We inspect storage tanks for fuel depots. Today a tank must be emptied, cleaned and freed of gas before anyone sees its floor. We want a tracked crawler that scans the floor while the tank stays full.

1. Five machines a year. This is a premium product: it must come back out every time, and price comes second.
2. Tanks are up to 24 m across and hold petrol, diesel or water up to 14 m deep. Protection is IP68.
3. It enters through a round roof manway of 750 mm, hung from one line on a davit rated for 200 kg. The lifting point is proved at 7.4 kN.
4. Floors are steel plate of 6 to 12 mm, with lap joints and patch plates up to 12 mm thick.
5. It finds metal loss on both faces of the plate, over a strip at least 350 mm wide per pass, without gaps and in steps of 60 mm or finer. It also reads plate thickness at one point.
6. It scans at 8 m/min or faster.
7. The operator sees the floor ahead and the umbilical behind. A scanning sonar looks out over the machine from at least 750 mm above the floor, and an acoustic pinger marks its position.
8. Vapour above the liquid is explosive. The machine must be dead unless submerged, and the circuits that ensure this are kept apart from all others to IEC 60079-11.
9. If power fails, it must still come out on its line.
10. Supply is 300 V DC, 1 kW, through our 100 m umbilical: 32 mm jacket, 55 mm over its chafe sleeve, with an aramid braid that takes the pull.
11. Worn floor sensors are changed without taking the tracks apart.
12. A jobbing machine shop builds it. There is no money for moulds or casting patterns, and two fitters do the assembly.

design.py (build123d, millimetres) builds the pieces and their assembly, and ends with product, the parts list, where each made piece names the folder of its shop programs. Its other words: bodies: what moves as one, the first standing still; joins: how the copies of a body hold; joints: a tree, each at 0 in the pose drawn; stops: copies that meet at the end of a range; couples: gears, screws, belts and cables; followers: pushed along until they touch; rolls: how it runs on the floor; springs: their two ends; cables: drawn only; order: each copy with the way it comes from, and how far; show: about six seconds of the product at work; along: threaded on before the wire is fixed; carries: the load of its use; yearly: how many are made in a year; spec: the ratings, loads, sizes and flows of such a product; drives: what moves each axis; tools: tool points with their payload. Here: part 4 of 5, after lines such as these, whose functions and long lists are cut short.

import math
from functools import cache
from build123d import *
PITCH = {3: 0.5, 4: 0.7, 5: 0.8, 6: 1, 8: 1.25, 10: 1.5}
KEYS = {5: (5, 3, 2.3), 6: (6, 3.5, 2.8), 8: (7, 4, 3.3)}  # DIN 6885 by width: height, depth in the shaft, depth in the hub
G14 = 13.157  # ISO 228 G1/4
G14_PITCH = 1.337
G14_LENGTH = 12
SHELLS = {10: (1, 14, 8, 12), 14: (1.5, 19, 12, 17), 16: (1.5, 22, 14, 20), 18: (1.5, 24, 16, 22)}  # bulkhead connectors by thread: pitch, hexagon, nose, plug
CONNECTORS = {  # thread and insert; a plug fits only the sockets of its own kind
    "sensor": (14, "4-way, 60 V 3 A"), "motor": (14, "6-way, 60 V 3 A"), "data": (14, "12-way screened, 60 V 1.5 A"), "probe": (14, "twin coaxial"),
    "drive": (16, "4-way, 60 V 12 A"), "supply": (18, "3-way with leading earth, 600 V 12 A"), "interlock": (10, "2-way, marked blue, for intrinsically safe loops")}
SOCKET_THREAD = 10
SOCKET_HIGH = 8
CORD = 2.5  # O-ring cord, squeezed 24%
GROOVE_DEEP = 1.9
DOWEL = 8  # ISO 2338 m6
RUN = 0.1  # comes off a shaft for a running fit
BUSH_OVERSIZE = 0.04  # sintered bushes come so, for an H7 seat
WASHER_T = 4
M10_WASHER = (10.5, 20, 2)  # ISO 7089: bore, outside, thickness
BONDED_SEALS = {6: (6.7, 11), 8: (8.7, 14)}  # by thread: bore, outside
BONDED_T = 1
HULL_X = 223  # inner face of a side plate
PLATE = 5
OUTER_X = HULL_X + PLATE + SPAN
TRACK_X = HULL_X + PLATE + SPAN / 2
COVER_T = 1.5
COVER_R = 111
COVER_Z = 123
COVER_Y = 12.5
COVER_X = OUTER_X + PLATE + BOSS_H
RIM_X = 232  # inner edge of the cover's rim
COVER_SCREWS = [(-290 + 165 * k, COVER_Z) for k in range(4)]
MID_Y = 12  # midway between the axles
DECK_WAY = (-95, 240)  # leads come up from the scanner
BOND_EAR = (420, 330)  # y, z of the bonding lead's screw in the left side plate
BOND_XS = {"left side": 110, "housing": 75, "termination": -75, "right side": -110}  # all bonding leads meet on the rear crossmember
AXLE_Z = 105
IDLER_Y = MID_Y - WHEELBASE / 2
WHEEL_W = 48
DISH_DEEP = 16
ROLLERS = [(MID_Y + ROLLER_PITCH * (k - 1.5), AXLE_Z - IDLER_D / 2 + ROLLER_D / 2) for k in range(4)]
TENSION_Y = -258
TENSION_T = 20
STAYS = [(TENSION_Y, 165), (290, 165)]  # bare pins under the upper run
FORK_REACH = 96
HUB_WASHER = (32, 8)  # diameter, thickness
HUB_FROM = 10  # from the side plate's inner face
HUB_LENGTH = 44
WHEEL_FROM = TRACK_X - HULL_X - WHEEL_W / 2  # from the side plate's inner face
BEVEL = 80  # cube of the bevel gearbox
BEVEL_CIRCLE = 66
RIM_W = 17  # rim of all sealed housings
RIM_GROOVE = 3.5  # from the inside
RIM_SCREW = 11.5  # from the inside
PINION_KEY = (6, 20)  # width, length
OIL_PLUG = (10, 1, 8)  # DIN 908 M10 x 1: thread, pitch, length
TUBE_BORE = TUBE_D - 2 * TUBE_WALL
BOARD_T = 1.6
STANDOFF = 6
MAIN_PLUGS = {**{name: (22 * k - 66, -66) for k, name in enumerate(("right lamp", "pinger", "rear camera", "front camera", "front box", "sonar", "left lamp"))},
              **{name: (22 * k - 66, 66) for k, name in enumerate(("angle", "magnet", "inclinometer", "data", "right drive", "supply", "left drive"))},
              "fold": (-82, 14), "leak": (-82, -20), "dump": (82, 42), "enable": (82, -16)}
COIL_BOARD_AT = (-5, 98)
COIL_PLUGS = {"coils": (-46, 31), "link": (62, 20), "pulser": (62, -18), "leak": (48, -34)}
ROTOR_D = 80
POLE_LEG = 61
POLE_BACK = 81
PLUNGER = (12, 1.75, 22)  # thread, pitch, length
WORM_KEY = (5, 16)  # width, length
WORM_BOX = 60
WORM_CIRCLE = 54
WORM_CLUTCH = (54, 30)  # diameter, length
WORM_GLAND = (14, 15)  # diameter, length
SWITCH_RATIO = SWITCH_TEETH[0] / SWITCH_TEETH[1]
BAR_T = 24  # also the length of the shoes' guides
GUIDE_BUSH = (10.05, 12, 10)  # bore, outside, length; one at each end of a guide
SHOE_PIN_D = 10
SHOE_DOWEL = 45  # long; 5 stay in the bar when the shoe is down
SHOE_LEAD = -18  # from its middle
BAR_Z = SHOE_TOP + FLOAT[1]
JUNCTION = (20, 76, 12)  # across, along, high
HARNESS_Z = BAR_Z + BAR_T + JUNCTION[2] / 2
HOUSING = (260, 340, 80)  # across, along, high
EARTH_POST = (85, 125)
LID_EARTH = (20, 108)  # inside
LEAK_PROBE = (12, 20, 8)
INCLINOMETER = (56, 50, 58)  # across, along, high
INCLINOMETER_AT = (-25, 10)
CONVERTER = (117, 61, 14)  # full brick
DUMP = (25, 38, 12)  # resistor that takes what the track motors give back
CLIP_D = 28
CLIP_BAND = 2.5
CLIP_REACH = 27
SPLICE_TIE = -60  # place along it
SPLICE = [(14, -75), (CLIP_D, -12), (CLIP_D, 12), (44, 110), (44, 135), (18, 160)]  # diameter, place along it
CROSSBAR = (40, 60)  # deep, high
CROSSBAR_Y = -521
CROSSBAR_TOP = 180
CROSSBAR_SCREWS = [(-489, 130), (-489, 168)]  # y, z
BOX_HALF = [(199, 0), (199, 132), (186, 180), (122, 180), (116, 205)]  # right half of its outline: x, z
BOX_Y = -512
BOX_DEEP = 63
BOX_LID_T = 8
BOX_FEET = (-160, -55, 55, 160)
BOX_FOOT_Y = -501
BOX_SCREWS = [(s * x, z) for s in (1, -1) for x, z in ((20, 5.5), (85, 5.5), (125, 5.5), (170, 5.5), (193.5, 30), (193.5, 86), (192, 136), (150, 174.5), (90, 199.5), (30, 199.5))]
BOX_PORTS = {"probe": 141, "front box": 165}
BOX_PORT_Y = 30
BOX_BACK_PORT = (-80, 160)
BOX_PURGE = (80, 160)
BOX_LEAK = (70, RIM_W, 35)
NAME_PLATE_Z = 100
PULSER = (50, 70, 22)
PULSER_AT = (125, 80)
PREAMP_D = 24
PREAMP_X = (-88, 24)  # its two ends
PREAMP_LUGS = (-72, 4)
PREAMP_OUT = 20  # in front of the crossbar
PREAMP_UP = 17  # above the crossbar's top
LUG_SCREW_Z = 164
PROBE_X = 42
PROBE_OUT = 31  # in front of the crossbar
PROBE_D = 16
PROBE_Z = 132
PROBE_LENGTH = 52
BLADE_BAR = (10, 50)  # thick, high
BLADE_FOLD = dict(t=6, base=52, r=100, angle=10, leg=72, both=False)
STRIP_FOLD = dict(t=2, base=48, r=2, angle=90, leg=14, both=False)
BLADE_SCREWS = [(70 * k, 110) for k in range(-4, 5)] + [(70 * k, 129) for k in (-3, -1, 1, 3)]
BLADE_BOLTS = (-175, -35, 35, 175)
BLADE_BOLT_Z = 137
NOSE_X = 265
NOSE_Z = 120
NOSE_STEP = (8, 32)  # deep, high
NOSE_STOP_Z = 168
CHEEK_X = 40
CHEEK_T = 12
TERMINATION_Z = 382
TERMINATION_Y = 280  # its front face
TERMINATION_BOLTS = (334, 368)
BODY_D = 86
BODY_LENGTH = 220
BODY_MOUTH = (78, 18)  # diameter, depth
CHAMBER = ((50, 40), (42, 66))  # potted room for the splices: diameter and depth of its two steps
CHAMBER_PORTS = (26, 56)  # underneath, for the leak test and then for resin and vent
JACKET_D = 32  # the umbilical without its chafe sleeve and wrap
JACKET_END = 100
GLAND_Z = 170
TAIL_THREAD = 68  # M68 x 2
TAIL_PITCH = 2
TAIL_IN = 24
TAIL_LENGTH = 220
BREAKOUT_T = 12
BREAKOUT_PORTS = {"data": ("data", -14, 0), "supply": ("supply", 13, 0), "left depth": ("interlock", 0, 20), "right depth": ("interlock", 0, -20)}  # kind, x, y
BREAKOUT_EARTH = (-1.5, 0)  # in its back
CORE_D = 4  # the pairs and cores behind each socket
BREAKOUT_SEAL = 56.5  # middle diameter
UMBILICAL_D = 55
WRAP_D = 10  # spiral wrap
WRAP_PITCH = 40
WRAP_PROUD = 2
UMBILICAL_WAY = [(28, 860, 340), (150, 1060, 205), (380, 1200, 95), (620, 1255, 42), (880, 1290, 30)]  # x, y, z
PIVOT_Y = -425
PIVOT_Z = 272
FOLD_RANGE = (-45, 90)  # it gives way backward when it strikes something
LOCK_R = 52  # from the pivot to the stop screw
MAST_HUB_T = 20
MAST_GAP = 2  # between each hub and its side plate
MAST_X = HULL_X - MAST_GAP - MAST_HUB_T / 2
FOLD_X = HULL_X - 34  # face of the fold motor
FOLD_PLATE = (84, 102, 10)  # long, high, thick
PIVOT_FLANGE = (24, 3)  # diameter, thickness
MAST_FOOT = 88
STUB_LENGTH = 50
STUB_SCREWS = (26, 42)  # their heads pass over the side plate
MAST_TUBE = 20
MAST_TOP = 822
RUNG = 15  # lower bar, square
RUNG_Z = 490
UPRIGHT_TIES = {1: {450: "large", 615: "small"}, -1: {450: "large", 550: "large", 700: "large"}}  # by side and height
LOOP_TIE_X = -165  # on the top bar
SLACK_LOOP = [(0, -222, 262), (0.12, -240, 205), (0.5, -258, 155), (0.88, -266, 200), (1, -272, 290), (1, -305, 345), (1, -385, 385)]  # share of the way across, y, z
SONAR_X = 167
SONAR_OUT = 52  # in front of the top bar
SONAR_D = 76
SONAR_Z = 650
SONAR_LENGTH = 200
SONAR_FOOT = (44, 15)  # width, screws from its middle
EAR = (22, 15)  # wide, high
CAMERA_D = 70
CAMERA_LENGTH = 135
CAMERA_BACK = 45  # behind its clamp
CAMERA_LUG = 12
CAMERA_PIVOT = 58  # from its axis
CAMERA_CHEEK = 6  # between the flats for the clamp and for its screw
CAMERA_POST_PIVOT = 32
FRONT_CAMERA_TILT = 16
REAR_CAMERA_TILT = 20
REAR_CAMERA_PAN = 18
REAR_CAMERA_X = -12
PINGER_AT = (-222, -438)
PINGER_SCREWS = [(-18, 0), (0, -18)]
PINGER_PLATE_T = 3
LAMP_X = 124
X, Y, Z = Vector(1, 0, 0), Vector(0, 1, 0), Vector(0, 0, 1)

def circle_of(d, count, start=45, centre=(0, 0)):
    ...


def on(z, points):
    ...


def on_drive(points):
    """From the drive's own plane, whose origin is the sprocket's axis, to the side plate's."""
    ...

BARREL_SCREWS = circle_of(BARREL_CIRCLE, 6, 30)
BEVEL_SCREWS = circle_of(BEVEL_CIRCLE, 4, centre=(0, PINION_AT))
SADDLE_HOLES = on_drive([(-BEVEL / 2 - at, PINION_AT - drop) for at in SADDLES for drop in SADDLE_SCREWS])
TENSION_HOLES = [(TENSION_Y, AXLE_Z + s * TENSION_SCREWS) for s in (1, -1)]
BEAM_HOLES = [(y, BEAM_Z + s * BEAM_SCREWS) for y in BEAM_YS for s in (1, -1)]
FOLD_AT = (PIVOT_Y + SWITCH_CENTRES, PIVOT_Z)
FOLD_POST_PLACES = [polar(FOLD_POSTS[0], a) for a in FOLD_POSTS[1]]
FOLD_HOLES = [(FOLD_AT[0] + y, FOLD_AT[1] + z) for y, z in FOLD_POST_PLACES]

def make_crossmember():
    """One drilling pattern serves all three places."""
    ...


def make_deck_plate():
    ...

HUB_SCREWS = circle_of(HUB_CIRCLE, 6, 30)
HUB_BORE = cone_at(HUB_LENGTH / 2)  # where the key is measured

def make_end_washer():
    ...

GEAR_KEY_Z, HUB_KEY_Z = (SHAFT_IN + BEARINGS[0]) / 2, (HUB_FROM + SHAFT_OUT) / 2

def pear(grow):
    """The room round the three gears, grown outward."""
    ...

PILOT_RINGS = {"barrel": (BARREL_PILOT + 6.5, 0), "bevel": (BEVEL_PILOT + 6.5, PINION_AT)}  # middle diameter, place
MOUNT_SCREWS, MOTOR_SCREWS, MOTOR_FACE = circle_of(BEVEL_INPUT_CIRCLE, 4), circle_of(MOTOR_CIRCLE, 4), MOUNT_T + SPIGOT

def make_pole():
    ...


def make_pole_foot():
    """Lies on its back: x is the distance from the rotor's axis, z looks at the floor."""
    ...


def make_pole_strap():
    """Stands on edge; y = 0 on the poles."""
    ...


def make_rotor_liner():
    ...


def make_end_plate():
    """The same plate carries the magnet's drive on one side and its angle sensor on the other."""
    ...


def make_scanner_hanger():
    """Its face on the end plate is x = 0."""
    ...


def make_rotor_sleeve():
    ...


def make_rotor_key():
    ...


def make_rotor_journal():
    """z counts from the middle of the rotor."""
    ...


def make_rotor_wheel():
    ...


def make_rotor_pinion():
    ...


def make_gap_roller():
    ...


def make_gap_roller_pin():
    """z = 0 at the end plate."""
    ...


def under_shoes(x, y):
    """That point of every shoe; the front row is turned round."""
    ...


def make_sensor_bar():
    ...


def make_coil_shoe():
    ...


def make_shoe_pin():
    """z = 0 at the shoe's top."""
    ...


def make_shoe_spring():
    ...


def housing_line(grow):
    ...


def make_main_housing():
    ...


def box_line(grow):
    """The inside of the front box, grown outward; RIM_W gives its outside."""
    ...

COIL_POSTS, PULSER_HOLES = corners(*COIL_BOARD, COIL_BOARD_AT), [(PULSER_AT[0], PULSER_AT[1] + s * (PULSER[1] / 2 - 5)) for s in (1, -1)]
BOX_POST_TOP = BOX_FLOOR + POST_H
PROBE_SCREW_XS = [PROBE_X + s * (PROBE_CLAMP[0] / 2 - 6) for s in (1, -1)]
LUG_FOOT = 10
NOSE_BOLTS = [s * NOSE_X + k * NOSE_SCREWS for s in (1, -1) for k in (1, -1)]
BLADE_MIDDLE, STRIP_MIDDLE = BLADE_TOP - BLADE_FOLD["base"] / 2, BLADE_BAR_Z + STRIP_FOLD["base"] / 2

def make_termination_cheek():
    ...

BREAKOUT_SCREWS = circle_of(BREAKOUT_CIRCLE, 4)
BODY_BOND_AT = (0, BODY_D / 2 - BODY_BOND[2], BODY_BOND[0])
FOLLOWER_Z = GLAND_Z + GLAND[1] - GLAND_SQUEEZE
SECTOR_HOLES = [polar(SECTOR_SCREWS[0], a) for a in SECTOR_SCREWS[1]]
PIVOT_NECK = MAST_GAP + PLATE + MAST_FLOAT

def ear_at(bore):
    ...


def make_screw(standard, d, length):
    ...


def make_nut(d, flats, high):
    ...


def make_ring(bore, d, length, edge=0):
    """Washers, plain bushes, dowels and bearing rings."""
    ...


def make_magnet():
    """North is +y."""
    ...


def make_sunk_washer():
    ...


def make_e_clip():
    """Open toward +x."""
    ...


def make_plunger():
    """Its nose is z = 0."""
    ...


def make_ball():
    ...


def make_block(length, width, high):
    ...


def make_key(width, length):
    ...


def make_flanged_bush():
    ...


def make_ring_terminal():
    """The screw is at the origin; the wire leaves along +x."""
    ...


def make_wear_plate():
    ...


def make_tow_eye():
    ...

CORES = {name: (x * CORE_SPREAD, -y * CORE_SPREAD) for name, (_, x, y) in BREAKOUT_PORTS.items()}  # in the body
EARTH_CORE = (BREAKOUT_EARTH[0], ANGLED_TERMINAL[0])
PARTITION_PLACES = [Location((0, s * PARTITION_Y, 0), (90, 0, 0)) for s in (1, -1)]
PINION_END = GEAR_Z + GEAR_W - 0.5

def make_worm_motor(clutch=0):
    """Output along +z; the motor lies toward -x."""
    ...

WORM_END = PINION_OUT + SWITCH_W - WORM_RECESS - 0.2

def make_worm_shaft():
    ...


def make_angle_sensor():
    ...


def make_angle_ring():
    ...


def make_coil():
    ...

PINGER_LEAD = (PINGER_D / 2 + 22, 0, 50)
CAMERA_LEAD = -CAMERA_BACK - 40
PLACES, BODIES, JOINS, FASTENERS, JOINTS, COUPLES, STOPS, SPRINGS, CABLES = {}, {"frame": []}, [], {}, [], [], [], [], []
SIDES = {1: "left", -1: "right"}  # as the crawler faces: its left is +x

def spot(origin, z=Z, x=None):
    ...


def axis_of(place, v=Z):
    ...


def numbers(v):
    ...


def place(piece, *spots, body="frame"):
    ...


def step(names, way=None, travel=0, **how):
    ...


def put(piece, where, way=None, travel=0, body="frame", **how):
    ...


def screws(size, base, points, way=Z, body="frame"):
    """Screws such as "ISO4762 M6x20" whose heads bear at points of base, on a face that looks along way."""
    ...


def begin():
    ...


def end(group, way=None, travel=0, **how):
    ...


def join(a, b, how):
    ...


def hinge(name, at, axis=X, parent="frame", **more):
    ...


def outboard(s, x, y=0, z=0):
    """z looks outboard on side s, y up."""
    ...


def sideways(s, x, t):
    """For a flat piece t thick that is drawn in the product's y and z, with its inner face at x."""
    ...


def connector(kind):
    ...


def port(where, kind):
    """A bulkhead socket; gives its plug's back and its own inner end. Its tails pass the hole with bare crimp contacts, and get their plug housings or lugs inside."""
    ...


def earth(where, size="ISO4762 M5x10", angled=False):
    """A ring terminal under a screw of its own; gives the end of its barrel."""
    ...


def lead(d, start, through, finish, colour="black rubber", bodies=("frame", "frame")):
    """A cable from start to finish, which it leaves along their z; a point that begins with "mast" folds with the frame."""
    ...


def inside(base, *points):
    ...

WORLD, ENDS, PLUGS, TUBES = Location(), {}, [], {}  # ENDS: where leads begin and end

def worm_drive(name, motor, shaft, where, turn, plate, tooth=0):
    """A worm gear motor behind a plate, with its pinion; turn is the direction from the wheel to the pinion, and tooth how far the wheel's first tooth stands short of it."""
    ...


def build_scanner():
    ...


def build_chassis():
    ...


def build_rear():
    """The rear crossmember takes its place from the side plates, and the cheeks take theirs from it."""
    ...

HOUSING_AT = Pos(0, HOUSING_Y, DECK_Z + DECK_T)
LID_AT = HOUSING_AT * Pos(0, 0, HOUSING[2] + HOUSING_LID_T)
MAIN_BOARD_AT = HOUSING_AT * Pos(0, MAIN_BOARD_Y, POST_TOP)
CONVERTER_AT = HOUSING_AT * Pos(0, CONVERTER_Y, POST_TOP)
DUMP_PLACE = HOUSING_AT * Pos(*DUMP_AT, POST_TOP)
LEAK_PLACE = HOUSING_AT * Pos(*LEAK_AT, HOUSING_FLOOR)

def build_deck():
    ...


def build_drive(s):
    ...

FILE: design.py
def build_track(s):
    side, out, track = SIDES[s], s * X, f"{SIDES[s]} track"
    plate = sideways(s, HULL_X, PLATE)

    def from_outside(size, x, points):
        return screws(size, WORLD, [(s * x, y, z) for y, z in points], out)

    def from_inside(size, x, points):
        return screws(size, WORLD, [(s * x, y, z) for y, z in points], -out)

    begin()
    put(f"{side.capitalize()} side plate", plate)
    drive, shaft = build_drive(s)
    from_outside("ISO7380 M6x16", HULL_X + PLATE, on_drive(BARREL_SCREWS + BEVEL_SCREWS))
    from_outside("ISO7380 M5x16", HULL_X + PLATE, SADDLE_HOLES)
    put("Roller pin", [outboard(s, HULL_X + PLATE, y, z) for y, z in ROLLERS + STAYS], out, 10)
    put("Tension block", Pos(s * TRACK_X, TENSION_Y, AXLE_Z), out, 10)
    from_inside("ISO10642 M6x16", HULL_X, ROLLERS)
    from_inside("ISO7380 M6x16", HULL_X, STAYS + TENSION_HOLES)
    begin()
    put("Idler fork", spot((s * TRACK_X, IDLER_Y + FORK_REACH, AXLE_Z), -Y, X))
    idler = put("Idler", outboard(s, TRACK_X, IDLER_Y, AXLE_Z), -Y, 120, f"{side} idler")
    put("Idler axle", outboard(s, HULL_X, IDLER_Y, AXLE_Z), out, 75)
    end(f"{side} idler", out, 15)
    put("End washer", outboard(s, HULL_X - WASHER_T, IDLER_Y, AXLE_Z), -out, 5)
    from_inside("ISO7380 M8x20", HULL_X - WASHER_T, [(IDLER_Y, AXLE_Z)])
    put("Lock nut M10", spot((s * TRACK_X, TENSION_Y + TENSION_T / 2, AXLE_Z), Y), Y, 10)
    screws("ISO4017 M10x50", WORLD, [(s * TRACK_X, IDLER_Y + FORK_REACH + 50, AXLE_Z)], Y)
    end(f"{side} track frame", out, 160)
    from_outside("ISO7380 M8x20", HULL_X + PLATE, BEAM_HOLES[:4])

    put("Key 6x36", shaft * spot((HUB_BORE / 2 - KEYS[6][1], 0, HUB_KEY_Z), X, Z), axis_of(shaft, X), 10, track)
    begin()
    put("Sprocket hub", shaft * Pos(0, 0, HUB_FROM), body=track)
    sprocket = put("Sprocket", shaft * Pos(0, 0, TRACK_X - HULL_X), out, 50, track)
    dish = WHEEL_FROM + WHEEL_W - DISH_DEEP
    put("Sprocket washer", [shaft * Pos(p) for p in on(dish, HUB_SCREWS)], out, 20, track)
    screws("ISO4762 M6x35", shaft, on(dish + 1.6, HUB_SCREWS), body=track)
    end(f"{side} sprocket", out, 60)
    put("Hub washer", shaft * Pos(0, 0, HUB_FROM + HUB_LENGTH), out, 10, track)
    screws("ISO4762 M10x30", shaft, [(0, 0, HUB_FROM + HUB_LENGTH + HUB_WASHER[1])], body=track)  # at 22 kN the cone carries 175 N m by friction alone
    wheels = {f"{side} idler": idler}
    hinge(f"{side} idler", outboard(s, TRACK_X, IDLER_Y, AXLE_Z))
    for k, (y, z) in enumerate(ROLLERS, 1):
        body = f"{side} roller {k}"
        wheels[body] = put("Road roller", outboard(s, TRACK_X, y, z), out, 70, body)
        hinge(body, outboard(s, TRACK_X, y, z))
    belt = put("Track belt", outboard(1, s * TRACK_X, MID_Y, AXLE_Z), in_place="wound")  # endless: it is slipped on from the side, with the idler drawn back
    ROLLING.append([track, sprocket])
    COUPLES.extend({"follows": body, "drive": track, "between": [name, sprocket], "belt": belt} for body, name in wheels.items())
    put("Outer plate", sideways(s, OUTER_X, PLATE), out, 15)
    from_outside("ISO7380 M6x16", OUTER_X + PLATE, ROLLERS + STAYS + TENSION_HOLES)


BOX_AT = spot((0, BOX_Y + BOX_DEEP, CROSSBAR_TOP), -Y, X)
BOX_LEAK_PLACE = BOX_AT * spot(BOX_LEAK, Y, X)
COIL_BOARD_PLACE = BOX_AT * Pos(*COIL_BOARD_AT, BOX_POST_TOP)
PREAMP_AT = spot((0, CROSSBAR_Y - PREAMP_OUT, CROSSBAR_TOP + PREAMP_UP), X, Y)
PROBE_AT = Pos(PROBE_X, CROSSBAR_Y - PROBE_OUT, LUG_SCREW_Z)


def build_front():
    begin()
    box = put("Front box", BOX_AT)
    put("Front crossbar", Pos(0, CROSSBAR_Y, CROSSBAR_TOP), -Z, 10)
    screws("ISO4762 M6x70", WORLD, [(x, BOX_FOOT_Y, CROSSBAR_TOP - CROSSBAR[1]) for x in BOX_FEET], -Z)
    put("Coil board", COIL_BOARD_PLACE, -Y, 70)
    put("Pulser", BOX_AT * Pos(*PULSER_AT, BOX_POST_TOP), -Y, 70)
    screws("ISO4762 M3x8", BOX_AT, on(BOX_POST_TOP + BOARD_T, COIL_POSTS) + on(BOX_POST_TOP + 2, PULSER_HOLES))
    join(put("Leak probe", BOX_LEAK_PLACE, -Y, 45), box, "glue")
    for (name, x), kind in zip(BOX_PORTS.items(), ("probe", "sensor")):
        ENDS[name] = port(BOX_AT * spot((x, BOX_HALF[2][1], BOX_PORT_Y), Y, Z), kind)
    ENDS["coils"] = port(BOX_AT * spot((*BOX_BACK_PORT, 0), -Z), "data")
    put("Front box seal", BOX_AT * Pos(0, 0, BOX_DEEP - GROOVE_DEEP + CORD / 2), -Y, 15)
    lid = put("Orange lid", BOX_AT * Pos(0, 0, BOX_DEEP), -Y, 15)
    screws("ISO7380 M4x16", BOX_AT, on(BOX_DEEP + BOX_LID_T, BOX_SCREWS))
    join(put("Name plate", BOX_AT * Pos(0, NAME_PLATE_Z, BOX_DEEP + BOX_LID_T), -Y, 10), lid, "glue")
    put("Purge valve", BOX_AT * spot((*BOX_PURGE, 0), -Z), Y, 15)
    end("front box", -Y, 100)
    for s in SIDES:
        screws("ISO7380 M6x20", WORLD, [(s * (HULL_X + PLATE), y, z) for y, z in CROSSBAR_SCREWS], s * X)


def build_covers():
    for s in SIDES:
        begin()
        plate = put("Cover plate", sideways(s, COVER_X, COVER_T))
        for boss in put("Cover boss", [outboard(s, OUTER_X + PLATE, y, z) for y, z in COVER_SCREWS], -s * X, 10):
            join(boss, plate, "weld")
        join(put("Cover rim", spot((s * (COVER_X + RIM_X) / 2, COVER_Y, COVER_Z + COVER_R), -Z, Y), -s * X, 10), plate, "weld")  # TIG, at the corner
        end(f"{SIDES[s]} cover", s * X, 80)
        screws("ISO7380 M5x12", WORLD, [(s * (COVER_X + COVER_T), y, z) for y, z in COVER_SCREWS], s * X)


def build_blade():
    bar, t = spot((0, CROSSBAR_Y, 0), -Y, X), BLADE_BAR[0]
    begin()
    put("Blade bar", bar)
    put("Nose block", [bar * Pos(s * NOSE_X, NOSE_Z) for s in SIDES], Y, 10)
    screws("ISO10642 M6x25", bar, [(x, BLADE_BOLT_Z, t) for x in NOSE_BOLTS])
    screws("ISO7380 M6x20", bar, [(s * NOSE_X, NOSE_STOP_Z, -NOSE_STEP[0]) for s in SIDES])
    end("blade bar", -Y, 40)
    screws("ISO10642 M6x20", bar, [(x, BLADE_BOLT_Z, t) for x in BLADE_BOLTS])
    rubber = CROSSBAR_Y - t - BLADE_FOLD["t"]
    put("Blade", spot((0, rubber, BLADE_MIDDLE), Y, -Z), -Y, 30)
    put("Blade strip", spot((0, rubber - STRIP_FOLD["t"], STRIP_MIDDLE), Y, Z), -Y, 30)
    screws("ISO7380 M5x16", bar, on(t + BLADE_FOLD["t"] + STRIP_FOLD["t"], BLADE_SCREWS))
    put("Preamplifier lug", [PREAMP_AT * Pos(0, 0, x) for x in PREAMP_LUGS], -Y, 20)
    put("Probe clamp", PROBE_AT, -Y, 20)
    screws("ISO4762 M5x20", bar, [(x, LUG_SCREW_Z, LUG_FOOT) for x in (*PREAMP_LUGS, *PROBE_SCREW_XS)])
    put("Preamplifier", PREAMP_AT, -X, 120)
    screws("ISO4026 M5x6", PREAMP_AT, [(0, (PREAMP_D - RUN / 2) / 2 + 6, x) for x in PREAMP_LUGS], Y)
    put("Ultrasonic probe", PROBE_AT * Pos(0, 0, PROBE_Z - LUG_SCREW_Z), Z, 50)
    screws("ISO4026 M5x6", PROBE_AT, [(0, -(PROBE_D - RUN / 2) / 2 - 6, 0)], -Y)


TERMINATION_AT = spot((0, TERMINATION_Y, TERMINATION_Z), Y, X)
SPLICE_SCREW = (HOUSING[0] / 2 - RIM_W + RIM_SCREW, 65)
SPLICE_AT = LID_AT * Pos(SPLICE_SCREW) * spot((CLIP_REACH, 0, CLIP_D / 2 + CLIP_BAND), Y)


def build_termination():
    begin()
    body = put("Termination body", TERMINATION_AT)
    put("Gland ring", TERMINATION_AT * Pos(0, 0, GLAND_Z), Y, 60)
    put("Gland follower", TERMINATION_AT * Pos(0, 0, FOLLOWER_Z), Y, 50)
    put("Umbilical tail", TERMINATION_AT * Pos(0, 0, BODY_LENGTH), Y, 30)
    join(put("Resin cone", TERMINATION_AT, in_place="poured"), body, "glue")  # through the mouth, with the body upright; it also blocks water that creeps along the cores
    plate = TERMINATION_AT * Pos(0, 0, BODY_MOUTH[1]) * Rot(180, 0, 0)
    begin()
    breakout = put("Breakout plate", plate)
    put("Breakout seal", plate * Pos(0, 0, GROOVE_DEEP - CORD / 2), Y, 5)
    terminal = earth(plate * spot((*BREAKOUT_EARTH, 0), -Z, -Y), "ISO7380 M5x8", True)
    lead(3, TERMINATION_AT * spot((*EARTH_CORE, CHAMBER[1][1]), -Z), [], terminal, "#7fa818 rubber")
    for partition in put("Partition", [TERMINATION_AT * where for where in PARTITION_PLACES], Y, 10):
        join(partition, breakout, "glue")
    for name, (kind, x, y) in BREAKOUT_PORTS.items():
        ENDS[name], core = port(plate * Pos(x, y, BREAKOUT_T), kind), TERMINATION_AT * Pos(CORES[name])
        lead(CORE_D, core * spot((0, 0, CHAMBER[1][1]), -Z), [], core * Pos(0, 0, BODY_MOUTH[1] - BREAKOUT_T + SOCKET_THREAD), {"data": "grey", "supply": "red", "interlock": "blue"}[kind] + " rubber")
    end("breakout plate", -Y, 70)
    screws("ISO4762 M4x20", plate, on(BREAKOUT_T, BREAKOUT_SCREWS))
    join(put("Splice resin", TERMINATION_AT, in_place="poured"), body, "glue")  # under vacuum, after the leak test; no air is left round the splices
    screws("ISO4026 M6x10", TERMINATION_AT, [(0, BODY_D / 2 - 1, z) for z in CHAMBER_PORTS], Y)
    ENDS["termination bond"] = earth(TERMINATION_AT * spot(BODY_BOND_AT, Y, -X))
    end("termination", Z, 80)
    for s in SIDES:
        put("Washer M10", [outboard(s, CHEEK_X + CHEEK_T, y, TERMINATION_Z) for y in TERMINATION_BOLTS], s * X, 5)
        screws("ISO4762 M10x25", WORLD, [(s * (CHEEK_X + CHEEK_T + M10_WASHER[2]), y, TERMINATION_Z) for y in TERMINATION_BOLTS], s * X)
    ENDS["left side bond"] = earth(outboard(1, HULL_X + PLATE, *BOND_EAR), "ISO7380 M5x8")
    begin()
    splice = put("Cable splice", SPLICE_AT)
    join(put("P-clip", LID_AT * Pos(SPLICE_SCREW), -Y, 100), splice, "clamp")
    end("splice", Z, 40)
    screws("ISO4762 M5x20", LID_AT, on(2, [SPLICE_SCREW]))
    x, y, z = (TUBES[1].inverse() * SPLICE_AT * Pos(0, 0, SPLICE_TIE)).position
    join(put("Splice tie", TUBES[1] * Pos(0, 0, z) * Rot(0, 0, math.degrees(math.atan2(y, x))), in_place="tied"), "Motor tube-1", "tie")


def build_mast():
    top, rung = Vector(0, PIVOT_Y, MAST_TOP - MAST_TUBE / 2), Vector(0, PIVOT_Y, RUNG_Z)
    begin()
    bar = put("Top bar", spot(top, X, Z), body="mast")
    sleeves = [spot(top + REAR_CAMERA_X * X), *[spot(top + (SONAR_X + s * SONAR_FOOT[1]) * X, Y) for s in (1, -1)]]
    for where in sleeves:
        join(put("Crush sleeve", where, axis_of(where), MAST_TUBE + 3, "mast"), bar, "weld")
    uprights = put("Upright", [spot((s * MAST_X, PIVOT_Y, PIVOT_Z + MAST_FOOT), Z, s * X) for s in SIDES], -Z, 30, "mast")
    lower = put("Lower bar", spot(rung, X, Z), -Y, 30, "mast")
    for upright in uprights:  # TIG
        join(upright, bar, "weld")
        join(upright, lower, "weld")
    pinger = Pos(*PINGER_AT, MAST_TOP)
    join(put("Pinger plate", pinger, Z, 10, "mast"), bar, "weld")
    for s, hub in zip(SIDES, ("Drive hub", "Frame hub")):
        put(hub, outboard(1, s * MAST_X, PIVOT_Y, PIVOT_Z), -Z, STUB_LENGTH + 5, "mast")
        screws("ISO7380 M5x16", WORLD, [(s * (MAST_X + MAST_TUBE / 2), PIVOT_Y, PIVOT_Z + MAST_FOOT + z) for z in STUB_SCREWS], s * X, "mast")
    wheel = outboard(1, MAST_X - MAST_HUB_T / 2, PIVOT_Y, PIVOT_Z)
    put("Fold sector", wheel, -X, 10, "mast")
    screws("ISO10642 M6x20", wheel, on(0, SECTOR_HOLES), -Z, "mast")
    put("Pinger", pinger * Pos(0, 0, PINGER_PLATE_T), Z, 10, "mast")
    screws("ISO4762 M5x10", pinger, on(0, PINGER_SCREWS), -Z, "mast")
    ENDS["pinger"] = pinger * Pos(0, 0, PINGER_PLATE_T) * spot(PINGER_LEAD, X)

    sonar = Pos(SONAR_X, PIVOT_Y - MAST_TUBE / 2 - SONAR_OUT, SONAR_Z)
    clamp = sonar * Pos(0, 0, top.Z - SONAR_Z) * Rot(0, 0, 180)
    collar = put("Sonar clamp", clamp, -Y, 10, "mast")
    screws("ISO4762 M6x30", clamp, [(s * SONAR_FOOT[1], -SONAR_OUT - MAST_TUBE, 0) for s in (1, -1)], -Y, "mast")
    unit = place("Sonar", sonar, body="mast") + place("Sonar head", sonar * Pos(0, 0, SONAR_LENGTH), body="sonar sweep")
    step(unit, Z, 240)
    screws("ISO4762 M5x20", clamp * Rot(0, 0, 90), [(EAR[0] / 2, ear_at(SONAR_D), 0)], X, "mast")
    join(unit[0], collar, "clamp")
    hinge("sonar sweep", sonar, Z, "mast")  # the transducer turns inside a dome that stands still, and is drawn as one with it
    DRIVES.append({"joint": "sonar sweep", "by": unit, "rated": 0.1, "peak": 0.2, "speed": 90, "brake": False})
    ENDS["sonar"] = sonar * spot((0, 0, -50), -Z)

    posts = {"front camera": (spot(rung + RUNG / 2 * Z, Z, X), FRONT_CAMERA_TILT, RUNG, 25),
             "rear camera": (spot(top + REAR_CAMERA_X * X - MAST_TUBE / 2 * Z, -Z, X) * Rot(0, 0, REAR_CAMERA_PAN), -REAR_CAMERA_TILT, MAST_TUBE, 30)}
    for name, (post, tilt, through, length) in posts.items():
        put("Camera post", post, axis_of(post), 10, "mast")
        screws(f"ISO4762 M6x{length}", post, [(0, 0, -through)], -Z, "mast")
        camera = post * Pos(0, 0, CAMERA_POST_PIVOT) * Rot(90 + tilt, 0, 0) * Pos(0, CAMERA_PIVOT)
        begin()
        collar = put("Camera clamp", camera, body="mast")
        head = place("Camera", camera, body="mast") + place("Camera window", camera * Pos(0, 0, CAMERA_LENGTH - CAMERA_BACK - 9), body="mast")
        step(head, axis_of(camera), 100)
        join(head[0], collar, "clamp")
        screws("ISO4762 M5x20", camera, [(EAR[0] / 2, ear_at(CAMERA_D), 0)], X, "mast")
        end(name, axis_of(post, X), 30)
        screws("ISO4762 M6x16", post, [(-CAMERA_LUG / 2 - CAMERA_CHEEK, 0, CAMERA_POST_PIVOT)], -X, "mast")
        ENDS[name] = camera * spot((0, 0, CAMERA_LEAD), -Z)
    for s in SIDES:  # one lamp stands on the bar, the other hangs under it
        clip = spot(rung + s * (LAMP_X * X + RUNG / 2 * Z), s * Z, s * X)
        lamp = clip * spot((CLIP_REACH, 0, CLIP_D / 2 + CLIP_BAND), -Y)
        band = put("P-clip", clip, s * Z, 10, "mast")
        screws("ISO4762 M6x16", clip, [(0, 0, 2)], body="mast")
        join(put("Lamp", lamp, -Y, 45, "mast"), band, "clamp")
        ENDS[f"{SIDES[s]} lamp"] = lamp * spot((0, 0, -26), -Z)
    for upright, s in zip(uprights, SIDES):
        for z, size in UPRIGHT_TIES[s].items():
            join(put(f"{size.capitalize()} cable tie", Pos(s * MAST_X, PIVOT_Y, z), body="mast", in_place="tied"), upright, "tie")
    join(put("Small cable tie", spot(top + LOOP_TIE_X * X, X, -Z), body="mast", in_place="tied"), bar, "tie")
    end("sensor frame", Z, 200)

    for s in SIDES:  # each bush is screwed to its hub, and turns and floats in the side plate
        pivot = outboard(s, HULL_X - MAST_GAP, PIVOT_Y, PIVOT_Z)
        put("Thrust washer", pivot, -Y, 110, "mast")
        put("Pivot bush", pivot, s * X, 15, "mast")
        screws("ISO4762 M10x30", pivot, [(0, 0, PIVOT_NECK + PIVOT_FLANGE[1])], body="mast")
        stop = screws("ISO4762 M8x10", pivot, [(s * LOCK_R, 0, 0)], body="mast")
    hinge("mast", pivot, range=list(FOLD_RANGE))
    STOPS.extend({"joint": "mast", "at": at, "between": [*stop, "Right side plate-1"]} for at in FOLD_RANGE)


def build_fold_drive():
    """The frame takes 27 N m when it lies flat in air. The worm holds it anywhere without power. If it strikes something, driving either way,
    the clutch slips at 45 N m, which is 83 N on the top bar and 70 MPa in the left stub; the potentiometer tells the controller, which stops the tracks."""
    base = outboard(1, FOLD_X, *FOLD_AT)
    motor = base * Rot(0, 0, 90)  # it hangs down
    begin()
    put("Fold plate", base)
    put("Fold post", [base * Pos(p) for p in on(FOLD_PLATE[2], FOLD_POST_PLACES)], X, 10)
    screws("ISO7380 M6x20", base, on(0, FOLD_POST_PLACES), -Z)
    unit, pinion = worm_drive("fold", "Fold motor", "Fold shaft", motor, -90, FOLD_PLATE[2])
    end("fold drive", -X, 40)
    screws("ISO7380 M6x16", WORLD, [(HULL_X + PLATE, y, z) for y, z in FOLD_HOLES], X)
    COUPLES.append({"follows": "fold pinion", "drive": "mast", "ratio": -SWITCH_RATIO, "between": [pinion, "Fold sector-1"]})
    DRIVES.append({"joint": "mast", "by": unit, "rated": 42, "peak": 42, "speed": 9, "brake": True})
    ENDS["fold"] = motor * spot((0, 0, -WORM_BOX - WORM_GLAND[1]), -Z)


ROLLING, DRIVES, FOLLOWERS = [], [], []
build_chassis()
for side in SIDES:
    build_track(side)
build_rear()
build_deck()
build_front()
build_mast()
build_fold_drive()
build_covers()
build_blade()
build_termination()
build_scanner()
for plug, seat in PLUGS:
    put(plug, seat, axis_of(seat), 14)

def lay_leads():
    def mast(*points):
        return [("mast", *p) for p in points]

    def to_mast(name, d, s, across, back, ties, *onward):
        """It hangs in a loop before the housing, which the fold takes up, and then climbs the upright on side s."""
        start, x, y = ENDS[name + " port"][0], s * MAST_X + across, PIVOT_Y + MAST_TUBE / 2 + back
        loop = [(start.position.X + share * (x - start.position.X), dy + back, z) for share, dy, z in SLACK_LOOP]
        climb = [(x, y, z + past) for z in list(UPRIGHT_TIES[s])[:ties] for past in (-12, 12)]
        lead(d, start, loop + mast(*climb, *onward), ENDS[name], bodies=("frame", "mast"))

    # the umbilical, which is 100 m long, and its flat spiral wrap, drawn as a round cord
    way = Spline((0, TERMINATION_Y + BODY_LENGTH + TAIL_LENGTH, TERMINATION_Z), *UMBILICAL_WAY, tangents=(Y, X))
    bare = TERMINATION_AT * Pos(0, 0, BODY_LENGTH - TAIL_IN)
    lead(JACKET_D, TERMINATION_AT * Pos(0, 0, JACKET_END), [], bare * Rot(180, 0, 0))
    lead(UMBILICAL_D, bare, inside(bare, (0, 0, TAIL_LENGTH)) + [tuple(way @ (k / 12)) for k in range(12)], spot(way @ 1, -X))
    count, wrap = 6 * round(way.length / WRAP_PITCH), []
    for k in range(2, count - 1):
        ahead = way % (k / count)
        out = ahead.cross(Z).normalized().rotate(Axis((0, 0, 0), ahead), 60 * k)
        wrap.append(way @ (k / count) + out * (UMBILICAL_D - WRAP_D + 2 * WRAP_PROUD) / 2)
    lead(WRAP_D, spot(wrap[0], wrap[1] - wrap[0]), [tuple(p) for p in wrap[1:-1]], spot(wrap[-1], wrap[-2] - wrap[-1]))
    # bonding leads: housing, termination and both side plates, each to a screw of its own on the rear crossmember
    x = BOND_XS["housing"]
    for name, way in {"left side": [(240, 482, 326), (240, 545, 292), (240, 595, 228), (232, 580, 150), (170, 565, 140), (118, 555, 200)],
                      "right side": [(-208, 497, 229), (-170, 500, 225)],
                      "housing": [(x, 206, 242), (x, 240, 230), (x, 400, 228)],
                      "termination": [(-34, 422, 332), (-62, 436, 290), (-x, 456, 236)]}.items():
        lead(3, ENDS[f"{name} bond"], way, ENDS[f"{name} earth"])
    # on the mast
    to_mast("pinger", 7, -1, -4.3, 4.4, 3, (-204, -398, 762), (-160, -394, 780), (-108, -404, 822), (-124, -430, 862))
    to_mast("rear camera", 8, -1, 4.3, 4.4, 3, (-192, -410, 732), (-156, -464, 734), (-108, -530, 748), (-68, -552, 754))
    to_mast("front camera", 8, -1, -4.3, 13, 3, (-212, -404, 765), (-197, -409, 799), (LOOP_TIE_X - 4, -411, 812), (LOOP_TIE_X + 4, -411, 812), (-132, -409, 797), (-118, -405, 764),
            (-131, -398, 728), (-160, -388, 700), (-158, -372, 660), (-112, -340, 614), (-50, -305, 606))
    to_mast("right lamp", 6, -1, 4.3, 13, 1, (-198, -388, 486), (-172, -366, 486), (-153, -372, 470))
    to_mast("left lamp", 6, 1, -4.3, 4.4, 1, (200, -396, 490), (176, -366, 510), (154, -372, 514))
    to_mast("sonar", 7, 1, 0, 11, 1, (211, -408, 520), (MAST_X, -411, 603), (MAST_X, -411, 627), (190, -406, 650), (170, -410, 625), (186, -428, 575), (178, -462, 556))
    lead(8, ENDS["fold"], [(78, -328, 274), (72, -285, 280), (88, -225, 278)], ENDS["fold port"][0])
    # over the deck
    lead(12, ENDS["front box"][0], [(165, -440, 432), (150, -385, 392), (95, -300, 335), (35, -240, 285)], ENDS["front box port"][0])
    lead(12, ENDS["supply"][0], [(10, 205, 392), (40, 165, 410)], ENDS["supply port"][0])
    lead(10, ENDS["data"][0], [(-30, 160, 398), (-45, 95, 402), (-15, 85, 400), (0, 130, 396)], ENDS["data port"][0])
    lead(6, LID_AT * spot((INCLINOMETER_AT[0], INCLINOMETER_AT[1] + INCLINOMETER[1] / 2, 40), Y), [(-28, 125, 372)], ENDS["inclinometer port"][0])
    lead(5, ENDS["left depth sensor"], [(90, 96, 400), (72, 135, 432), (22, 200, 418)], ENDS["left depth"][0])
    lead(5, ENDS["right depth sensor"], [(-88, 104, 398), (-76, 160, 410), (-30, 208, 366)], ENDS["right depth"][0])
    lead(10, ENDS["left drive port"][0], [(110, 200, 392), (125, 330, 345), (135, 440, 345), (165, 440, 352), (160, 340, 336)], SPLICE_AT * Pos(0, 0, SPLICE[-1][1]))
    lead(10, SPLICE_AT * spot((0, 0, SPLICE[0][1]), -Z), [(143, -80, 345), (140, -190, 345), (160, -250, 328)], ENDS["left drive"][0])
    lead(10, ENDS["right drive port"][0], [(-10, 195, 388), (-110, 200, 345), (-146, 100, 322), (-143, -80, 340), (-140, -190, 345), (-160, -250, 328)], ENDS["right drive"][0])
    lead(8, ENDS["magnet"], [(55, 78, 184), (15, 106, 152), (-10, 142, 138), (-70, 188, 142), (DECK_WAY[0] + 5, DECK_WAY[1], 222), (-88, 232, 340), (-70, 195, 388)], ENDS["magnet port"][0])
    lead(6, ENDS["angle"], [(-216, MID_Y + 10, 181), (-204, MID_Y + 30, 194), (-150, 60, 184), (-128, 104, 152), (-120, 142, 140), (-108, 205, 160), (DECK_WAY[0] - 5, DECK_WAY[1], 222), (-100, 225, 335), (-95, 190, 380)], ENDS["angle port"][0])
    # probe: sending and receiving lead
    face = BOX_Y - BOX_LID_T - 5
    for k, (x, z) in enumerate(((120, 290), (166, 278))):
        lead(3, ENDS["probe"][0], [(BOX_PORTS["probe"] - 4 + 6 * k, -500, 412), (124 + 8 * k, face, 378), (x, face, z), (x - 22, face - 5, 218 - 6 * k)], PREAMP_AT * Pos(0, 4 - 8 * k, PREAMP_X[1]), "#3a2418 rubber")
    lead(3, PREAMP_AT * spot((-PREAMP_D / 2, 0, 17), -X), [(26, -566, 205), (38, -558, 204)], PROBE_AT * Pos(0, 0, PROBE_Z + PROBE_LENGTH - LUG_SCREW_Z))
    # scanner; the shoes' leads have slack for their way down, and are drawn short
    junction = Pos(0, MID_Y, BAR_Z + BAR_T)
    for k, ((x, y), far) in enumerate(zip(under_shoes(SHOE_LEAD, 0), (1, 1, 0, 0, 0, 0, 1, 1)), 1):
        s, top = math.copysign(1, x), BAR_Z + BAR_T
        lane, high = y - math.copysign(6 * far, y), JUNCTION[2] / 2  # between the row's two lines of pins
        rise = [(x, MID_Y + y, z) for z in (BAR_Z, top - 6, top + 2)]
        lead(2.4, ENDS[f"shoe {k}"], [*rise, (x - s * 12, MID_Y + (y + lane) / 2, top + 11), *[(x - s * 40, MID_Y + lane, top + high)] * far],
             junction * spot((s * JUNCTION[0] / 2, lane, high), s * X), "white rubber", (f"shoe {k}", "frame"))
    lead(8, junction * spot((0, -JUNCTION[1] / 2, HARNESS_Z - BAR_Z - BAR_T), -Y), [(0, MID_Y - POLE_LEG, HARNESS_Z), (0, MID_Y - POLE_BACK - 10, HARNESS_Z), (0, -160, 85), (-30, -300, 130), (-70, -365, 290)], ENDS["coils"][0])
    # inside the front box
    plugs = {name: COIL_BOARD_PLACE * Pos(*p, BOARD_T) for name, p in COIL_PLUGS.items()}
    pulser = BOX_AT * Pos(*PULSER_AT, BOX_POST_TOP)
    lead(4, ENDS["coils"][1], inside(BOX_AT, (BOX_BACK_PORT[0], BOX_BACK_PORT[1] - 15, 38)), plugs["coils"], "white rubber")
    lead(4, ENDS["front box"][1], inside(BOX_AT, (160, 152, 32), (90, 135, 42)), plugs["link"], "grey rubber")
    lead(3, ENDS["probe"][1], inside(BOX_AT, (141, 150, 30)), pulser * spot((8, PULSER[1] / 2 - 10, 14), Y))
    lead(3, pulser * spot((-PULSER[0] / 2, 0, 16), -X), inside(BOX_AT, (72, 80, 38)), plugs["pulser"], "grey rubber")
    lead(2, BOX_LEAK_PLACE * Pos(0, 0, LEAK_PROBE[2]), inside(BOX_AT, (58, 48, 38)), plugs["leak"], "yellow rubber")
    # inside the main housing; all leads to a lid or cap have a service loop for taking it off, and are drawn short
    lead(3, ENDS["supply port"][1], inside(HOUSING_AT, (68, 118, 55), (82, 88, 42), (EARTH_POST[0], 86, 22)), ENDS["earth"], "#7fa818 rubber")
    lead(3, ENDS["supply port"][1], inside(HOUSING_AT, (66, 128, 62), (66, 114, 64), (54, LID_EARTH[1], 74)), ENDS["lid earth"], "#7fa818 rubber")
    for name, p in MAIN_PLUGS.items():
        plug = MAIN_BOARD_AT * Pos(*p, BOARD_T)
        if name == "supply":
            lead(5, ENDS["supply port"][1], [], CONVERTER_AT * Pos(45, 20, CONVERTER[2]), "red rubber")
            lead(5, CONVERTER_AT * Pos(45, -15, CONVERTER[2]), inside(HOUSING_AT, (45, 45, 52)), plug, "red rubber")
        elif name == "enable":
            lead(2, CONVERTER_AT * Pos(25, -20, CONVERTER[2]), inside(HOUSING_AT, (60, 20, 58), (80, -45, 45)), plug, "yellow rubber")
        elif name == "dump":
            lead(3, DUMP_PLACE * Pos(0, 0, DUMP[2]), inside(HOUSING_AT, (-55, 62, 46), (55, 40, 44)), plug, "red rubber")
        elif name == "leak":
            lead(2, LEAK_PLACE * Pos(0, 0, LEAK_PROBE[2]), inside(HOUSING_AT, (-98, -88, 34), (-88, -74, 42)), plug, "yellow rubber")
        else:
            start = ENDS[name + " port"][1]
            over = (start.position + plug.position) / 2
            lead(4 if "drive" in name else 3, start, [(over.X, over.Y, 280)] * (p[1] > 0), plug, "grey rubber")


lay_leads()


# ---- The list of pieces
STAINLESS, ALUMINIUM, SHEET_ALUMINIUM, ACETAL, GEAR_STEEL = "stainless steel 316", "aluminium 6061-T6", "aluminium 5052-H32", "acetal (POM)", "alloy steel 42CrMo4"
CASE_STEEL, SHAFT_STEEL = "case-hardening steel 16MnCr5", "stainless steel 420"
LAMINATE, BRONZE, POLE_STEEL, SPRING_WIRE_STEEL, RUBBER = "phenolic laminate", "phosphor bronze", "mild steel S235", "stainless steel 304", "rubber NBR"
MADE = {
    (STAINLESS, "stainless steel"): "Left side plate, Right side plate, Outer plate, Cover plate, Cover rim, Cover boss, Sprocket hub, Roller pin, Idler axle, Idler fork, Tension block, End washer, Hub washer, "
                                    "Pole strap, Rotor sleeve, Rotor key, Rotor journal, Shoe pin, Rotor wheel, Fold sector, Fold post, Gap roller pin, Blade strip, Upright, Top bar, Lower bar, Crush sleeve, Pinger plate",
    (ALUMINIUM, "aluminium"): "Crossmember, Bearing barrel, Gear case, Gear lid, Motor mount, Motor tube, Tube cap, Tube saddle, End plate, Scanner hanger, Main housing, Housing lid, Front box, "
                              "Front crossbar, Preamplifier lug, Probe clamp, Blade bar, Nose block, Termination cheek, Termination body, Umbilical tail, Frame hub, Drive hub, Camera clamp, Sonar clamp, Camera post, "
                              "Sensor holder, Gland follower, Fold plate",
    (SHAFT_STEEL, "stainless steel"): "Drive shaft",
    (ALUMINIUM, "black paint"): "Breakout plate",
    (ALUMINIUM, "#d98f16 paint"): "Orange lid",
    (ALUMINIUM, "#c8397f paint"): "Sensor guard",
    (SHEET_ALUMINIUM, "aluminium"): "Deck plate, Board tray",
    (SHEET_ALUMINIUM, "white paint"): "Name plate",
    (ACETAL, "black plastic"): "Sprocket, Idler, Road roller",
    (LAMINATE, "#5a3a22 plastic"): "Coil shoe, Sensor bar, Rotor liner, Partition",
    (CASE_STEEL, "steel"): "Output gear, Middle gear, Drive pinion",
    (GEAR_STEEL, "steel"): "Gear pin",
    (BRONZE, "bronze"): "Rotor pinion, Gap roller, Pivot bush",
    (POLE_STEEL, "nickel"): "Pole, Pole foot",
    (SPRING_WIRE_STEEL, "stainless steel"): "Shoe spring",
    (RUBBER, "#303034 rubber"): "Blade",
    ("FR4", "green plastic"): "Driver board, Main board, Coil board",
}


def thread(d, pitch, start, way, length, male=False):
    return {"male": male, "d": d, "pitch": pitch, "from": numbers(Vector(start)), "to": numbers(Vector(start) + way * length)}


def tapped(d, points, way, length):
    return [thread(d, PITCH[d], p, way, length) for p in points]


def bought(name, material, finish, grams=None, threads=None, **more):
    return {"bought": name, "material": material, "finish": finish, **({"grams": grams} if grams else {}), **({"threads": threads} if threads else {}), **more}


def o_ring(bore):
    return bought(f"O-ring {bore:.0f} x {CORD}, FKM", "rubber FKM", "black rubber")


GEAR_MOTOR = "brushless planetary gear motor 56 mm, 48 V 200 W, 30:1, 100 rpm, 16 N m and 30 peak, Hall sensors and encoder"
BEVEL_BOX = "sealed bevel gearbox 80, 2:1, 32 N m and 60 peak, hollow input"
WORM_DRIVE = "sealed worm gear motor 24 V 1.2 A, 3.75 rpm, 22 N m and 29 peak, IP68, with a damped output clutch 24 V 0.3 A that opens without power"
FOLD_DRIVE = "sealed self-locking worm gear motor 24 V 1.2 A, 4.5 rpm, 18 N m, IP68, with a slip clutch of 15 N m and, behind it, a multi-turn potentiometer (3 turns) on the output shaft"
PLUNGER_UNIT = "ball plunger M12 x 22, slot, stainless, reinforced spring 54 to 122 N"
ANGLE_UNIT = "absolute inductive ring encoder 24 V 0.5 W, RS-485, potted, printed coils without magnet or ferrite, 64 x 10"  # it works in the rotor's stray field
CAMERA_UNIT = "underwater colour camera 24 V 4 W"
SONAR_UNIT = "scanning sonar 675 kHz with stepper drive, 24 V 6 W"
PIECES = {name: {"folder": name.lower().replace(" ", "_"), "material": material, "finish": finish} for (material, finish), names in MADE.items() for name in names.split(", ")}
PIECES["Termination body"]["threads"] = [thread(TAIL_THREAD, TAIL_PITCH, (0, 0, BODY_LENGTH), -Z, TAIL_IN)]
PIECES["Umbilical tail"]["threads"] = [thread(TAIL_THREAD, TAIL_PITCH, (0, 0, -TAIL_IN), Z, TAIL_IN - 5, True)]
PIECES |= {name: {"bought": f"{standard} M{d}x{length}", "finish": "stainless steel"} for name, (standard, d, length) in FASTENERS.items()}
PIECES |= {f"Key {w}x{length}": bought(f"parallel key DIN6885 A {w} x {KEYS[w][0]} x {length}, stainless", STAINLESS, "stainless steel") for w, length in (WORM_KEY, PINION_KEY)}
for kind, (d, insert) in CONNECTORS.items():
    pitch, _, nose, _ = SHELLS[d]
    PIECES[connector(kind)[0]] = bought(f"keyed underwater bulkhead connector M{d} x {pitch} with O-ring and tails, {insert}", STAINLESS, "stainless steel", round(0.18 * d * d),
                                        [thread(d, pitch, (0, 0, 0), -Z, SOCKET_THREAD, True), thread(nose, 1, (0, 0, SOCKET_HIGH), Z, 10, True)])
    PIECES[connector(kind)[1]] = bought(f"keyed moulded underwater plug with locking sleeve M{nose} x 1, {insert}", "PA6", "black plastic", d + 1,
                                        [thread(nose, 1, (0, 0, 0), Z, 11)])
PIECES |= {name: {"bought": standard, "finish": "stainless steel"} for name, standard in {
    "Stop pin": "ISO2338 8x20", "Dowel 8x20": "ISO2338 8x20", "Rotor pin": "ISO2338 8x80", "Shoe dowel": "ISO2338 10x45", "E-clip": "DIN6799 8", "Nut M3": "ISO4032 M3", "Washer M10": "ISO7089 M10",
    "Sprocket washer": "ISO7093 M6", "Lock nut M10": "ISO4035 M10", "Lock nut M16": "ISO4035 M16"}.items()}
PIECES |= {
    "Track belt": bought("endless toothed track belt, 20 mm pitch, 50 wide, 2120 long, ribbed tread and centre guide, polyurethane with steel cords", "rubber", "black rubber", 2400, flexible=True),
    "Key 6x36": bought("parallel key DIN6885 A 6 x 6 x 36, tempered stainless", SHAFT_STEEL, "stainless steel"),
    "Key 8x25": bought("parallel key DIN6885 A 8 x 7 x 25", "steel C45", "steel"),
    "Gear motor": bought(GEAR_MOTOR, "steel", "steel", 1900, tapped(5, on(0, MOTOR_SCREWS), Z, 10)),
    "Motor shaft": bought(GEAR_MOTOR, "steel C45", "steel", 50),
    "Bevel gearbox": bought(BEVEL_BOX, ALUMINIUM, "aluminium", 1300, tapped(6, on(0, circle_of(BEVEL_CIRCLE, 4)), -Z, 14) + tapped(6, on(-BEVEL, circle_of(BEVEL_CIRCLE, 4)), Z, 14)
                            + tapped(6, [(BEVEL / 2, y, z - BEVEL / 2) for y, z in MOUNT_SCREWS], -X, 12)),
    "Bevel output": bought(BEVEL_BOX, GEAR_STEEL, "steel", 450, tapped(6, [(0, 0, PINION_END)], -Z, 18)),
    "Bevel input": bought(BEVEL_BOX, GEAR_STEEL, "steel", 180),
    "Bearing inner ring": {"bought": "BEARING 6205"},
    "Bearing outer ring": {"bought": "BEARING 6205"},
    "Circlip": bought("bore circlip DIN 472 52 x 2", "spring steel", "blackened steel", flexible=True),
    "Lip seal": bought("rotary shaft seal 25 x 40 x 7, pressure type for 5 bar, FKM", "rubber FKM", "black rubber", 12),
    "Gear bush": bought("sintered bush 16 x 22 x 16", "sintered bronze", "bronze"),
    "Rotor bush": bought("flanged sintered bush 40 x 46 x 13, flange 52 x 3", "sintered bronze", "bronze"),
    "Oil plug": bought("screw plug DIN908 M10x1 with captive seal, stainless", STAINLESS, "stainless steel", 7, [thread(*OIL_PLUG[:2], (0, 0, 0), -Z, OIL_PLUG[2], True)]),
    "Purge valve": bought("charging valve M10x1 with sprung core, captive FKM seal and sealing cap, stainless", STAINLESS, "stainless steel", 18, [thread(*OIL_PLUG[:2], (0, 0, 0), -Z, OIL_PLUG[2], True)]),
    "Ball plunger": bought(PLUNGER_UNIT, STAINLESS, "stainless steel", 15, [thread(*PLUNGER[:2], (0, 0, 0), -Z, PLUNGER[2], True)]),
    "Plunger ball": bought(PLUNGER_UNIT, SHAFT_STEEL, "stainless steel", 2),
    "Barrel seal": o_ring(PILOT_RINGS["barrel"][0] - CORD),
    "Bevel seal": o_ring(PILOT_RINGS["bevel"][0] - CORD),
    "Tube seal": o_ring(TUBE_BORE - 2 * GROOVE_DEEP),
    "Gear case seal": o_ring(pear(RIM_GROOVE).wire().length / math.pi - CORD),
    "Housing seal": o_ring(housing_line(RIM_GROOVE).wire().length / math.pi - CORD),
    "Front box seal": o_ring(box_line(RIM_GROOVE).wire().length / math.pi - CORD),
    "Breakout seal": o_ring(BREAKOUT_SEAL - CORD),
    "Gland ring": bought("sealing insert of a cable gland, 33 x 48 x 14, FKM", "rubber FKM", "black rubber"),
    "Resin cone": bought("two-part epoxy socketing resin, fuel-proof, 50 ml", "resin", "#7a5a1e plastic", 60),
    "Splice resin": bought("two-part epoxy potting compound, thin and fuel-proof, 70 ml", "resin", "#7a5a1e plastic", 80),
    "Fold motor": bought(FOLD_DRIVE, ALUMINIUM, "black paint", 1500, tapped(6, on(0, circle_of(WORM_CIRCLE, 4)), -Z, 12)),
    "Fold shaft": bought(FOLD_DRIVE, STAINLESS, "stainless steel", 130, tapped(5, [(0, 0, WORM_END)], -Z, 14)),
    "Worm gear motor": bought(WORM_DRIVE, ALUMINIUM, "black paint", 1800, tapped(6, on(0, circle_of(WORM_CIRCLE, 4)), -Z, 12)),
    "Worm shaft": bought(WORM_DRIVE, STAINLESS, "stainless steel", 130, tapped(5, [(0, 0, WORM_END)], -Z, 14)),
    "Angle sensor": bought(ANGLE_UNIT, "PBT-GF30", "black plastic", 70),
    "Angle sensor hub": bought(ANGLE_UNIT, STAINLESS, "stainless steel", 60),
    "Magnet": bought("neodymium disc magnet N50M, 75.8 x 44, with keyway, magnetised across", "steel", "nickel", 1475),
    "Sensor coil": bought("potted differential eddy current coil, two matched windings of 680 uH, 56 x 18 x 18", "copper", "copper", 30),
    "Wear plate": bought("zirconia wear plate, oblong, 44 x 11 x 2.5, bevelled 30 degrees", "ceramic", "white plastic", 6),
    "Coil junction": bought("potted cable junction, eight three-core leads to one screened cable", "PBT-GF30", "black plastic", 30),
    "Guide bush": bought("dry plain bush 10 x 12 x 10, PTFE compound", "PTFE", "#c9b458 plastic"),
    "Countersunk washer": bought("countersunk shaft end washer M5, 20 x 3, stainless", STAINLESS, "stainless steel"),
    "Thrust washer": bought("PTFE washer 17 x 30 x 1", "PTFE", "white plastic"),
    "Large washer M6": bought("penny washer M6 x 25, stainless", STAINLESS, "stainless steel"),
    **{f"Bonded seal M{d}": bought(f"bonded seal M{d}, {bore} x {wide} x {BONDED_T}, stainless with FKM lip", STAINLESS, "stainless steel")  # drawn in one with its lip
       for d, (bore, wide) in BONDED_SEALS.items()},
    "Grommet": bought("rubber grommet for a 35 mm hole, 35 x 26, 4 mm panel", RUBBER, "black rubber", 7, flexible=True),
    "Earth lock washer": bought("serrated lock washer DIN 6798 A M5, stainless", STAINLESS, "stainless steel"),  # drawn without its teeth
    "Ring terminal": bought("bare ring terminal 4 mm2, M5", "copper, tinned", "tin", 1.5),
    "Angled ring terminal": bought("bare ring terminal 4 mm2, M5, angled 90 degrees", "copper, tinned", "tin", 1.5),
    "Large cable tie": bought("cable tie 5 x 200", "PA6", "black plastic", 1.5, flexible=True),
    "Small cable tie": bought("cable tie 5 x 120", "PA6", "black plastic", 1, flexible=True),
    "Splice tie": bought("cable tie 5 x 300", "PA6", "black plastic", 2, flexible=True),
    "Standoff": bought("male-female hexagon standoff M3 x 6 + 6, brass", "brass", "brass", 1.4, [thread(3, PITCH[3], (0, 0, 0), -Z, 6, True), thread(3, PITCH[3], (0, 0, STANDOFF), -Z, 5)]),
    "Tow eye": bought("eye bolt DIN580 M16, 700 kg, stainless", STAINLESS, "stainless steel", 273, [thread(16, 2, (0, 0, 0), -Z, 27, True)]),
    "P-clip": bought("rubber-lined P-clip 28 x 15, stainless", STAINLESS, "stainless steel", 18),
    "Cable splice": bought("moulded in-line cable splice, polyurethane", "TPU", "#b39a62 plastic", 230),
    "Converter": bought("DC-DC converter, full brick, 300 V to 48 V, 1000 W, isolated, with input fuse, thermal cut-out and power-good contact", ALUMINIUM, "black plastic", 240),
    "Dump resistor": bought("thick-film power resistor 15 ohm 200 W, SOT-227", ALUMINIUM, "black plastic", 30),
    "Leak probe": bought("optical leak probe 5 V 5 mA, infrared prism, for fuel and water, three wires", "PPSU", "black plastic", 3),
    "Pulser": bought("ultrasonic thickness module 24 V 4 W: pulser, receiver, 100 MS/s digitiser and gates, A-scans by RS-485", ALUMINIUM, "aluminium", 90),
    "Preamplifier": bought("sealed ultrasonic preamplifier 24 x 112", STAINLESS, "stainless steel", 180),
    "Ultrasonic probe": bought("ultrasonic immersion probe 5 MHz, 16 mm", STAINLESS, "stainless steel", 50),
    "Depth sensor": bought("intrinsically safe pressure sensor 0 to 4 bar, 4 to 20 mA, G1/4", STAINLESS, "stainless steel", 110, [thread(G14, G14_PITCH, (0, 0, 0), -Z, G14_LENGTH, True)]),
    "Inclinometer": bought("sealed two-axis inclinometer 24 V 1 W", ALUMINIUM, "black paint", 280),
    "Sonar": bought(SONAR_UNIT, ALUMINIUM, "aluminium", 1300),
    "Sonar head": bought(SONAR_UNIT, "PA6", "black plastic", 220),
    "Pinger": bought("acoustic pinger 24 V 3 W", ACETAL, "black plastic", 330, tapped(5, on(0, PINGER_SCREWS), Z, 10)),
    "Camera": bought(CAMERA_UNIT, STAINLESS, "stainless steel", 750),
    "Camera window": bought(CAMERA_UNIT, "glass", "#202428 paint", 30),
    "Lamp": bought("underwater LED lamp 24 V 6 W", ALUMINIUM, "aluminium", 80),
}


def copies(piece, shape):
    return [where * shape for where in PLACES[piece]]


def fastened(piece):
    return copies(piece, make_screw(*FASTENERS[piece]))


if __name__ == "__main__":
    assembly = Compound(children=[
        *copies("Sensor bar", make_sensor_bar()),  # Sensor bar
        *copies("Guide bush", make_ring(GUIDE_BUSH[0], GUIDE_BUSH[1] + BUSH_OVERSIZE, GUIDE_BUSH[2], 0.3)),  # Guide bush
        *copies("Coil junction", make_block(*JUNCTION)),  # Coil junction
        *copies("Shoe spring", make_shoe_spring()),  # Shoe spring
        *copies("Coil shoe", make_coil_shoe()),  # Coil shoe
        *copies("Sensor coil", make_coil()),  # Sensor coil
        *copies("Wear plate", make_wear_plate()),  # Wear plate
        *copies("Shoe pin", make_shoe_pin()),  # Shoe pin
        *copies("Shoe dowel", make_ring(0, SHOE_PIN_D, SHOE_DOWEL, 1)),  # Shoe dowel
        *copies("E-clip", make_e_clip()),  # E-clip
        *copies("End plate", make_end_plate()),  # End plate
        *copies("Rotor bush", make_flanged_bush()),  # Rotor bush
        *copies("Stop pin", make_ring(0, DOWEL, 20, 0.8)),  # Stop pin
        *copies("Ball plunger", make_plunger()),  # Ball plunger
        *copies("Plunger ball", make_ball()),  # Plunger ball
        *copies("Pole", make_pole()),  # Pole
        *copies("Pole foot", make_pole_foot()),  # Pole foot
        *copies("Pole strap", make_pole_strap()),  # Pole strap
        *copies("Rotor liner", make_rotor_liner()),  # Rotor liner
        *copies("Rotor sleeve", make_rotor_sleeve()),  # Rotor sleeve
        *copies("Rotor journal", make_rotor_journal()),  # Rotor journal
        *copies("Rotor pin", make_ring(0, DOWEL, ROTOR_D, 0.8)),  # Rotor pin
        *copies("Rotor key", make_rotor_key()),  # Rotor key
        *copies("Magnet", make_magnet()),  # Magnet
        *copies("Worm gear motor", make_worm_motor(WORM_CLUTCH[1])),  # Worm gear motor
        *copies("Worm shaft", make_worm_shaft()),  # Worm shaft
        *copies("Key 5x16", make_key(*WORM_KEY)),  # Key 5x16
        *copies("Rotor pinion", make_rotor_pinion()),  # Rotor pinion
        *copies("Countersunk washer", make_sunk_washer()),  # Countersunk washer
        *copies("Key 6x20", make_key(*PINION_KEY)),  # Key 6x20
        *copies("Rotor wheel", make_rotor_wheel()),  # Rotor wheel
        *copies("End washer", make_end_washer()),  # End washer
        *copies("Gap roller", make_gap_roller()),  # Gap roller
        *copies("Gap roller pin", make_gap_roller_pin()),  # Gap roller pin
        *copies("Large washer M6", make_ring(6.4, 25, 1.5)),  # Large washer M6
        *copies("Scanner hanger", make_scanner_hanger()),  # Scanner hanger
        *copies("Angle sensor", make_angle_sensor()),  # Angle sensor
        *copies("Angle sensor hub", make_angle_ring()),  # Angle sensor hub
        *copies("Washer M10", make_ring(*M10_WASHER)),  # Washer M10
        *copies("Crossmember", make_crossmember()),  # Crossmember
        *copies("Termination cheek", make_termination_cheek()),  # Termination cheek
        *copies("Tow eye", make_tow_eye()),  # Tow eye
        *copies("Lock nut M16", make_nut(16, 24, 8)),  # Lock nut M16
        *copies("Ring terminal", make_ring_terminal()),  # Ring terminal
        *copies("Earth lock washer", make_ring(5.3, 10, 1)),  # Earth lock washer
        *copies("Dowel 8x20", make_ring(0, DOWEL, 20, 0.8)),  # Dowel 8x20
        *copies("Main housing", make_main_housing()),  # Main housing
        *copies("Deck plate", make_deck_plate()),  # Deck plate
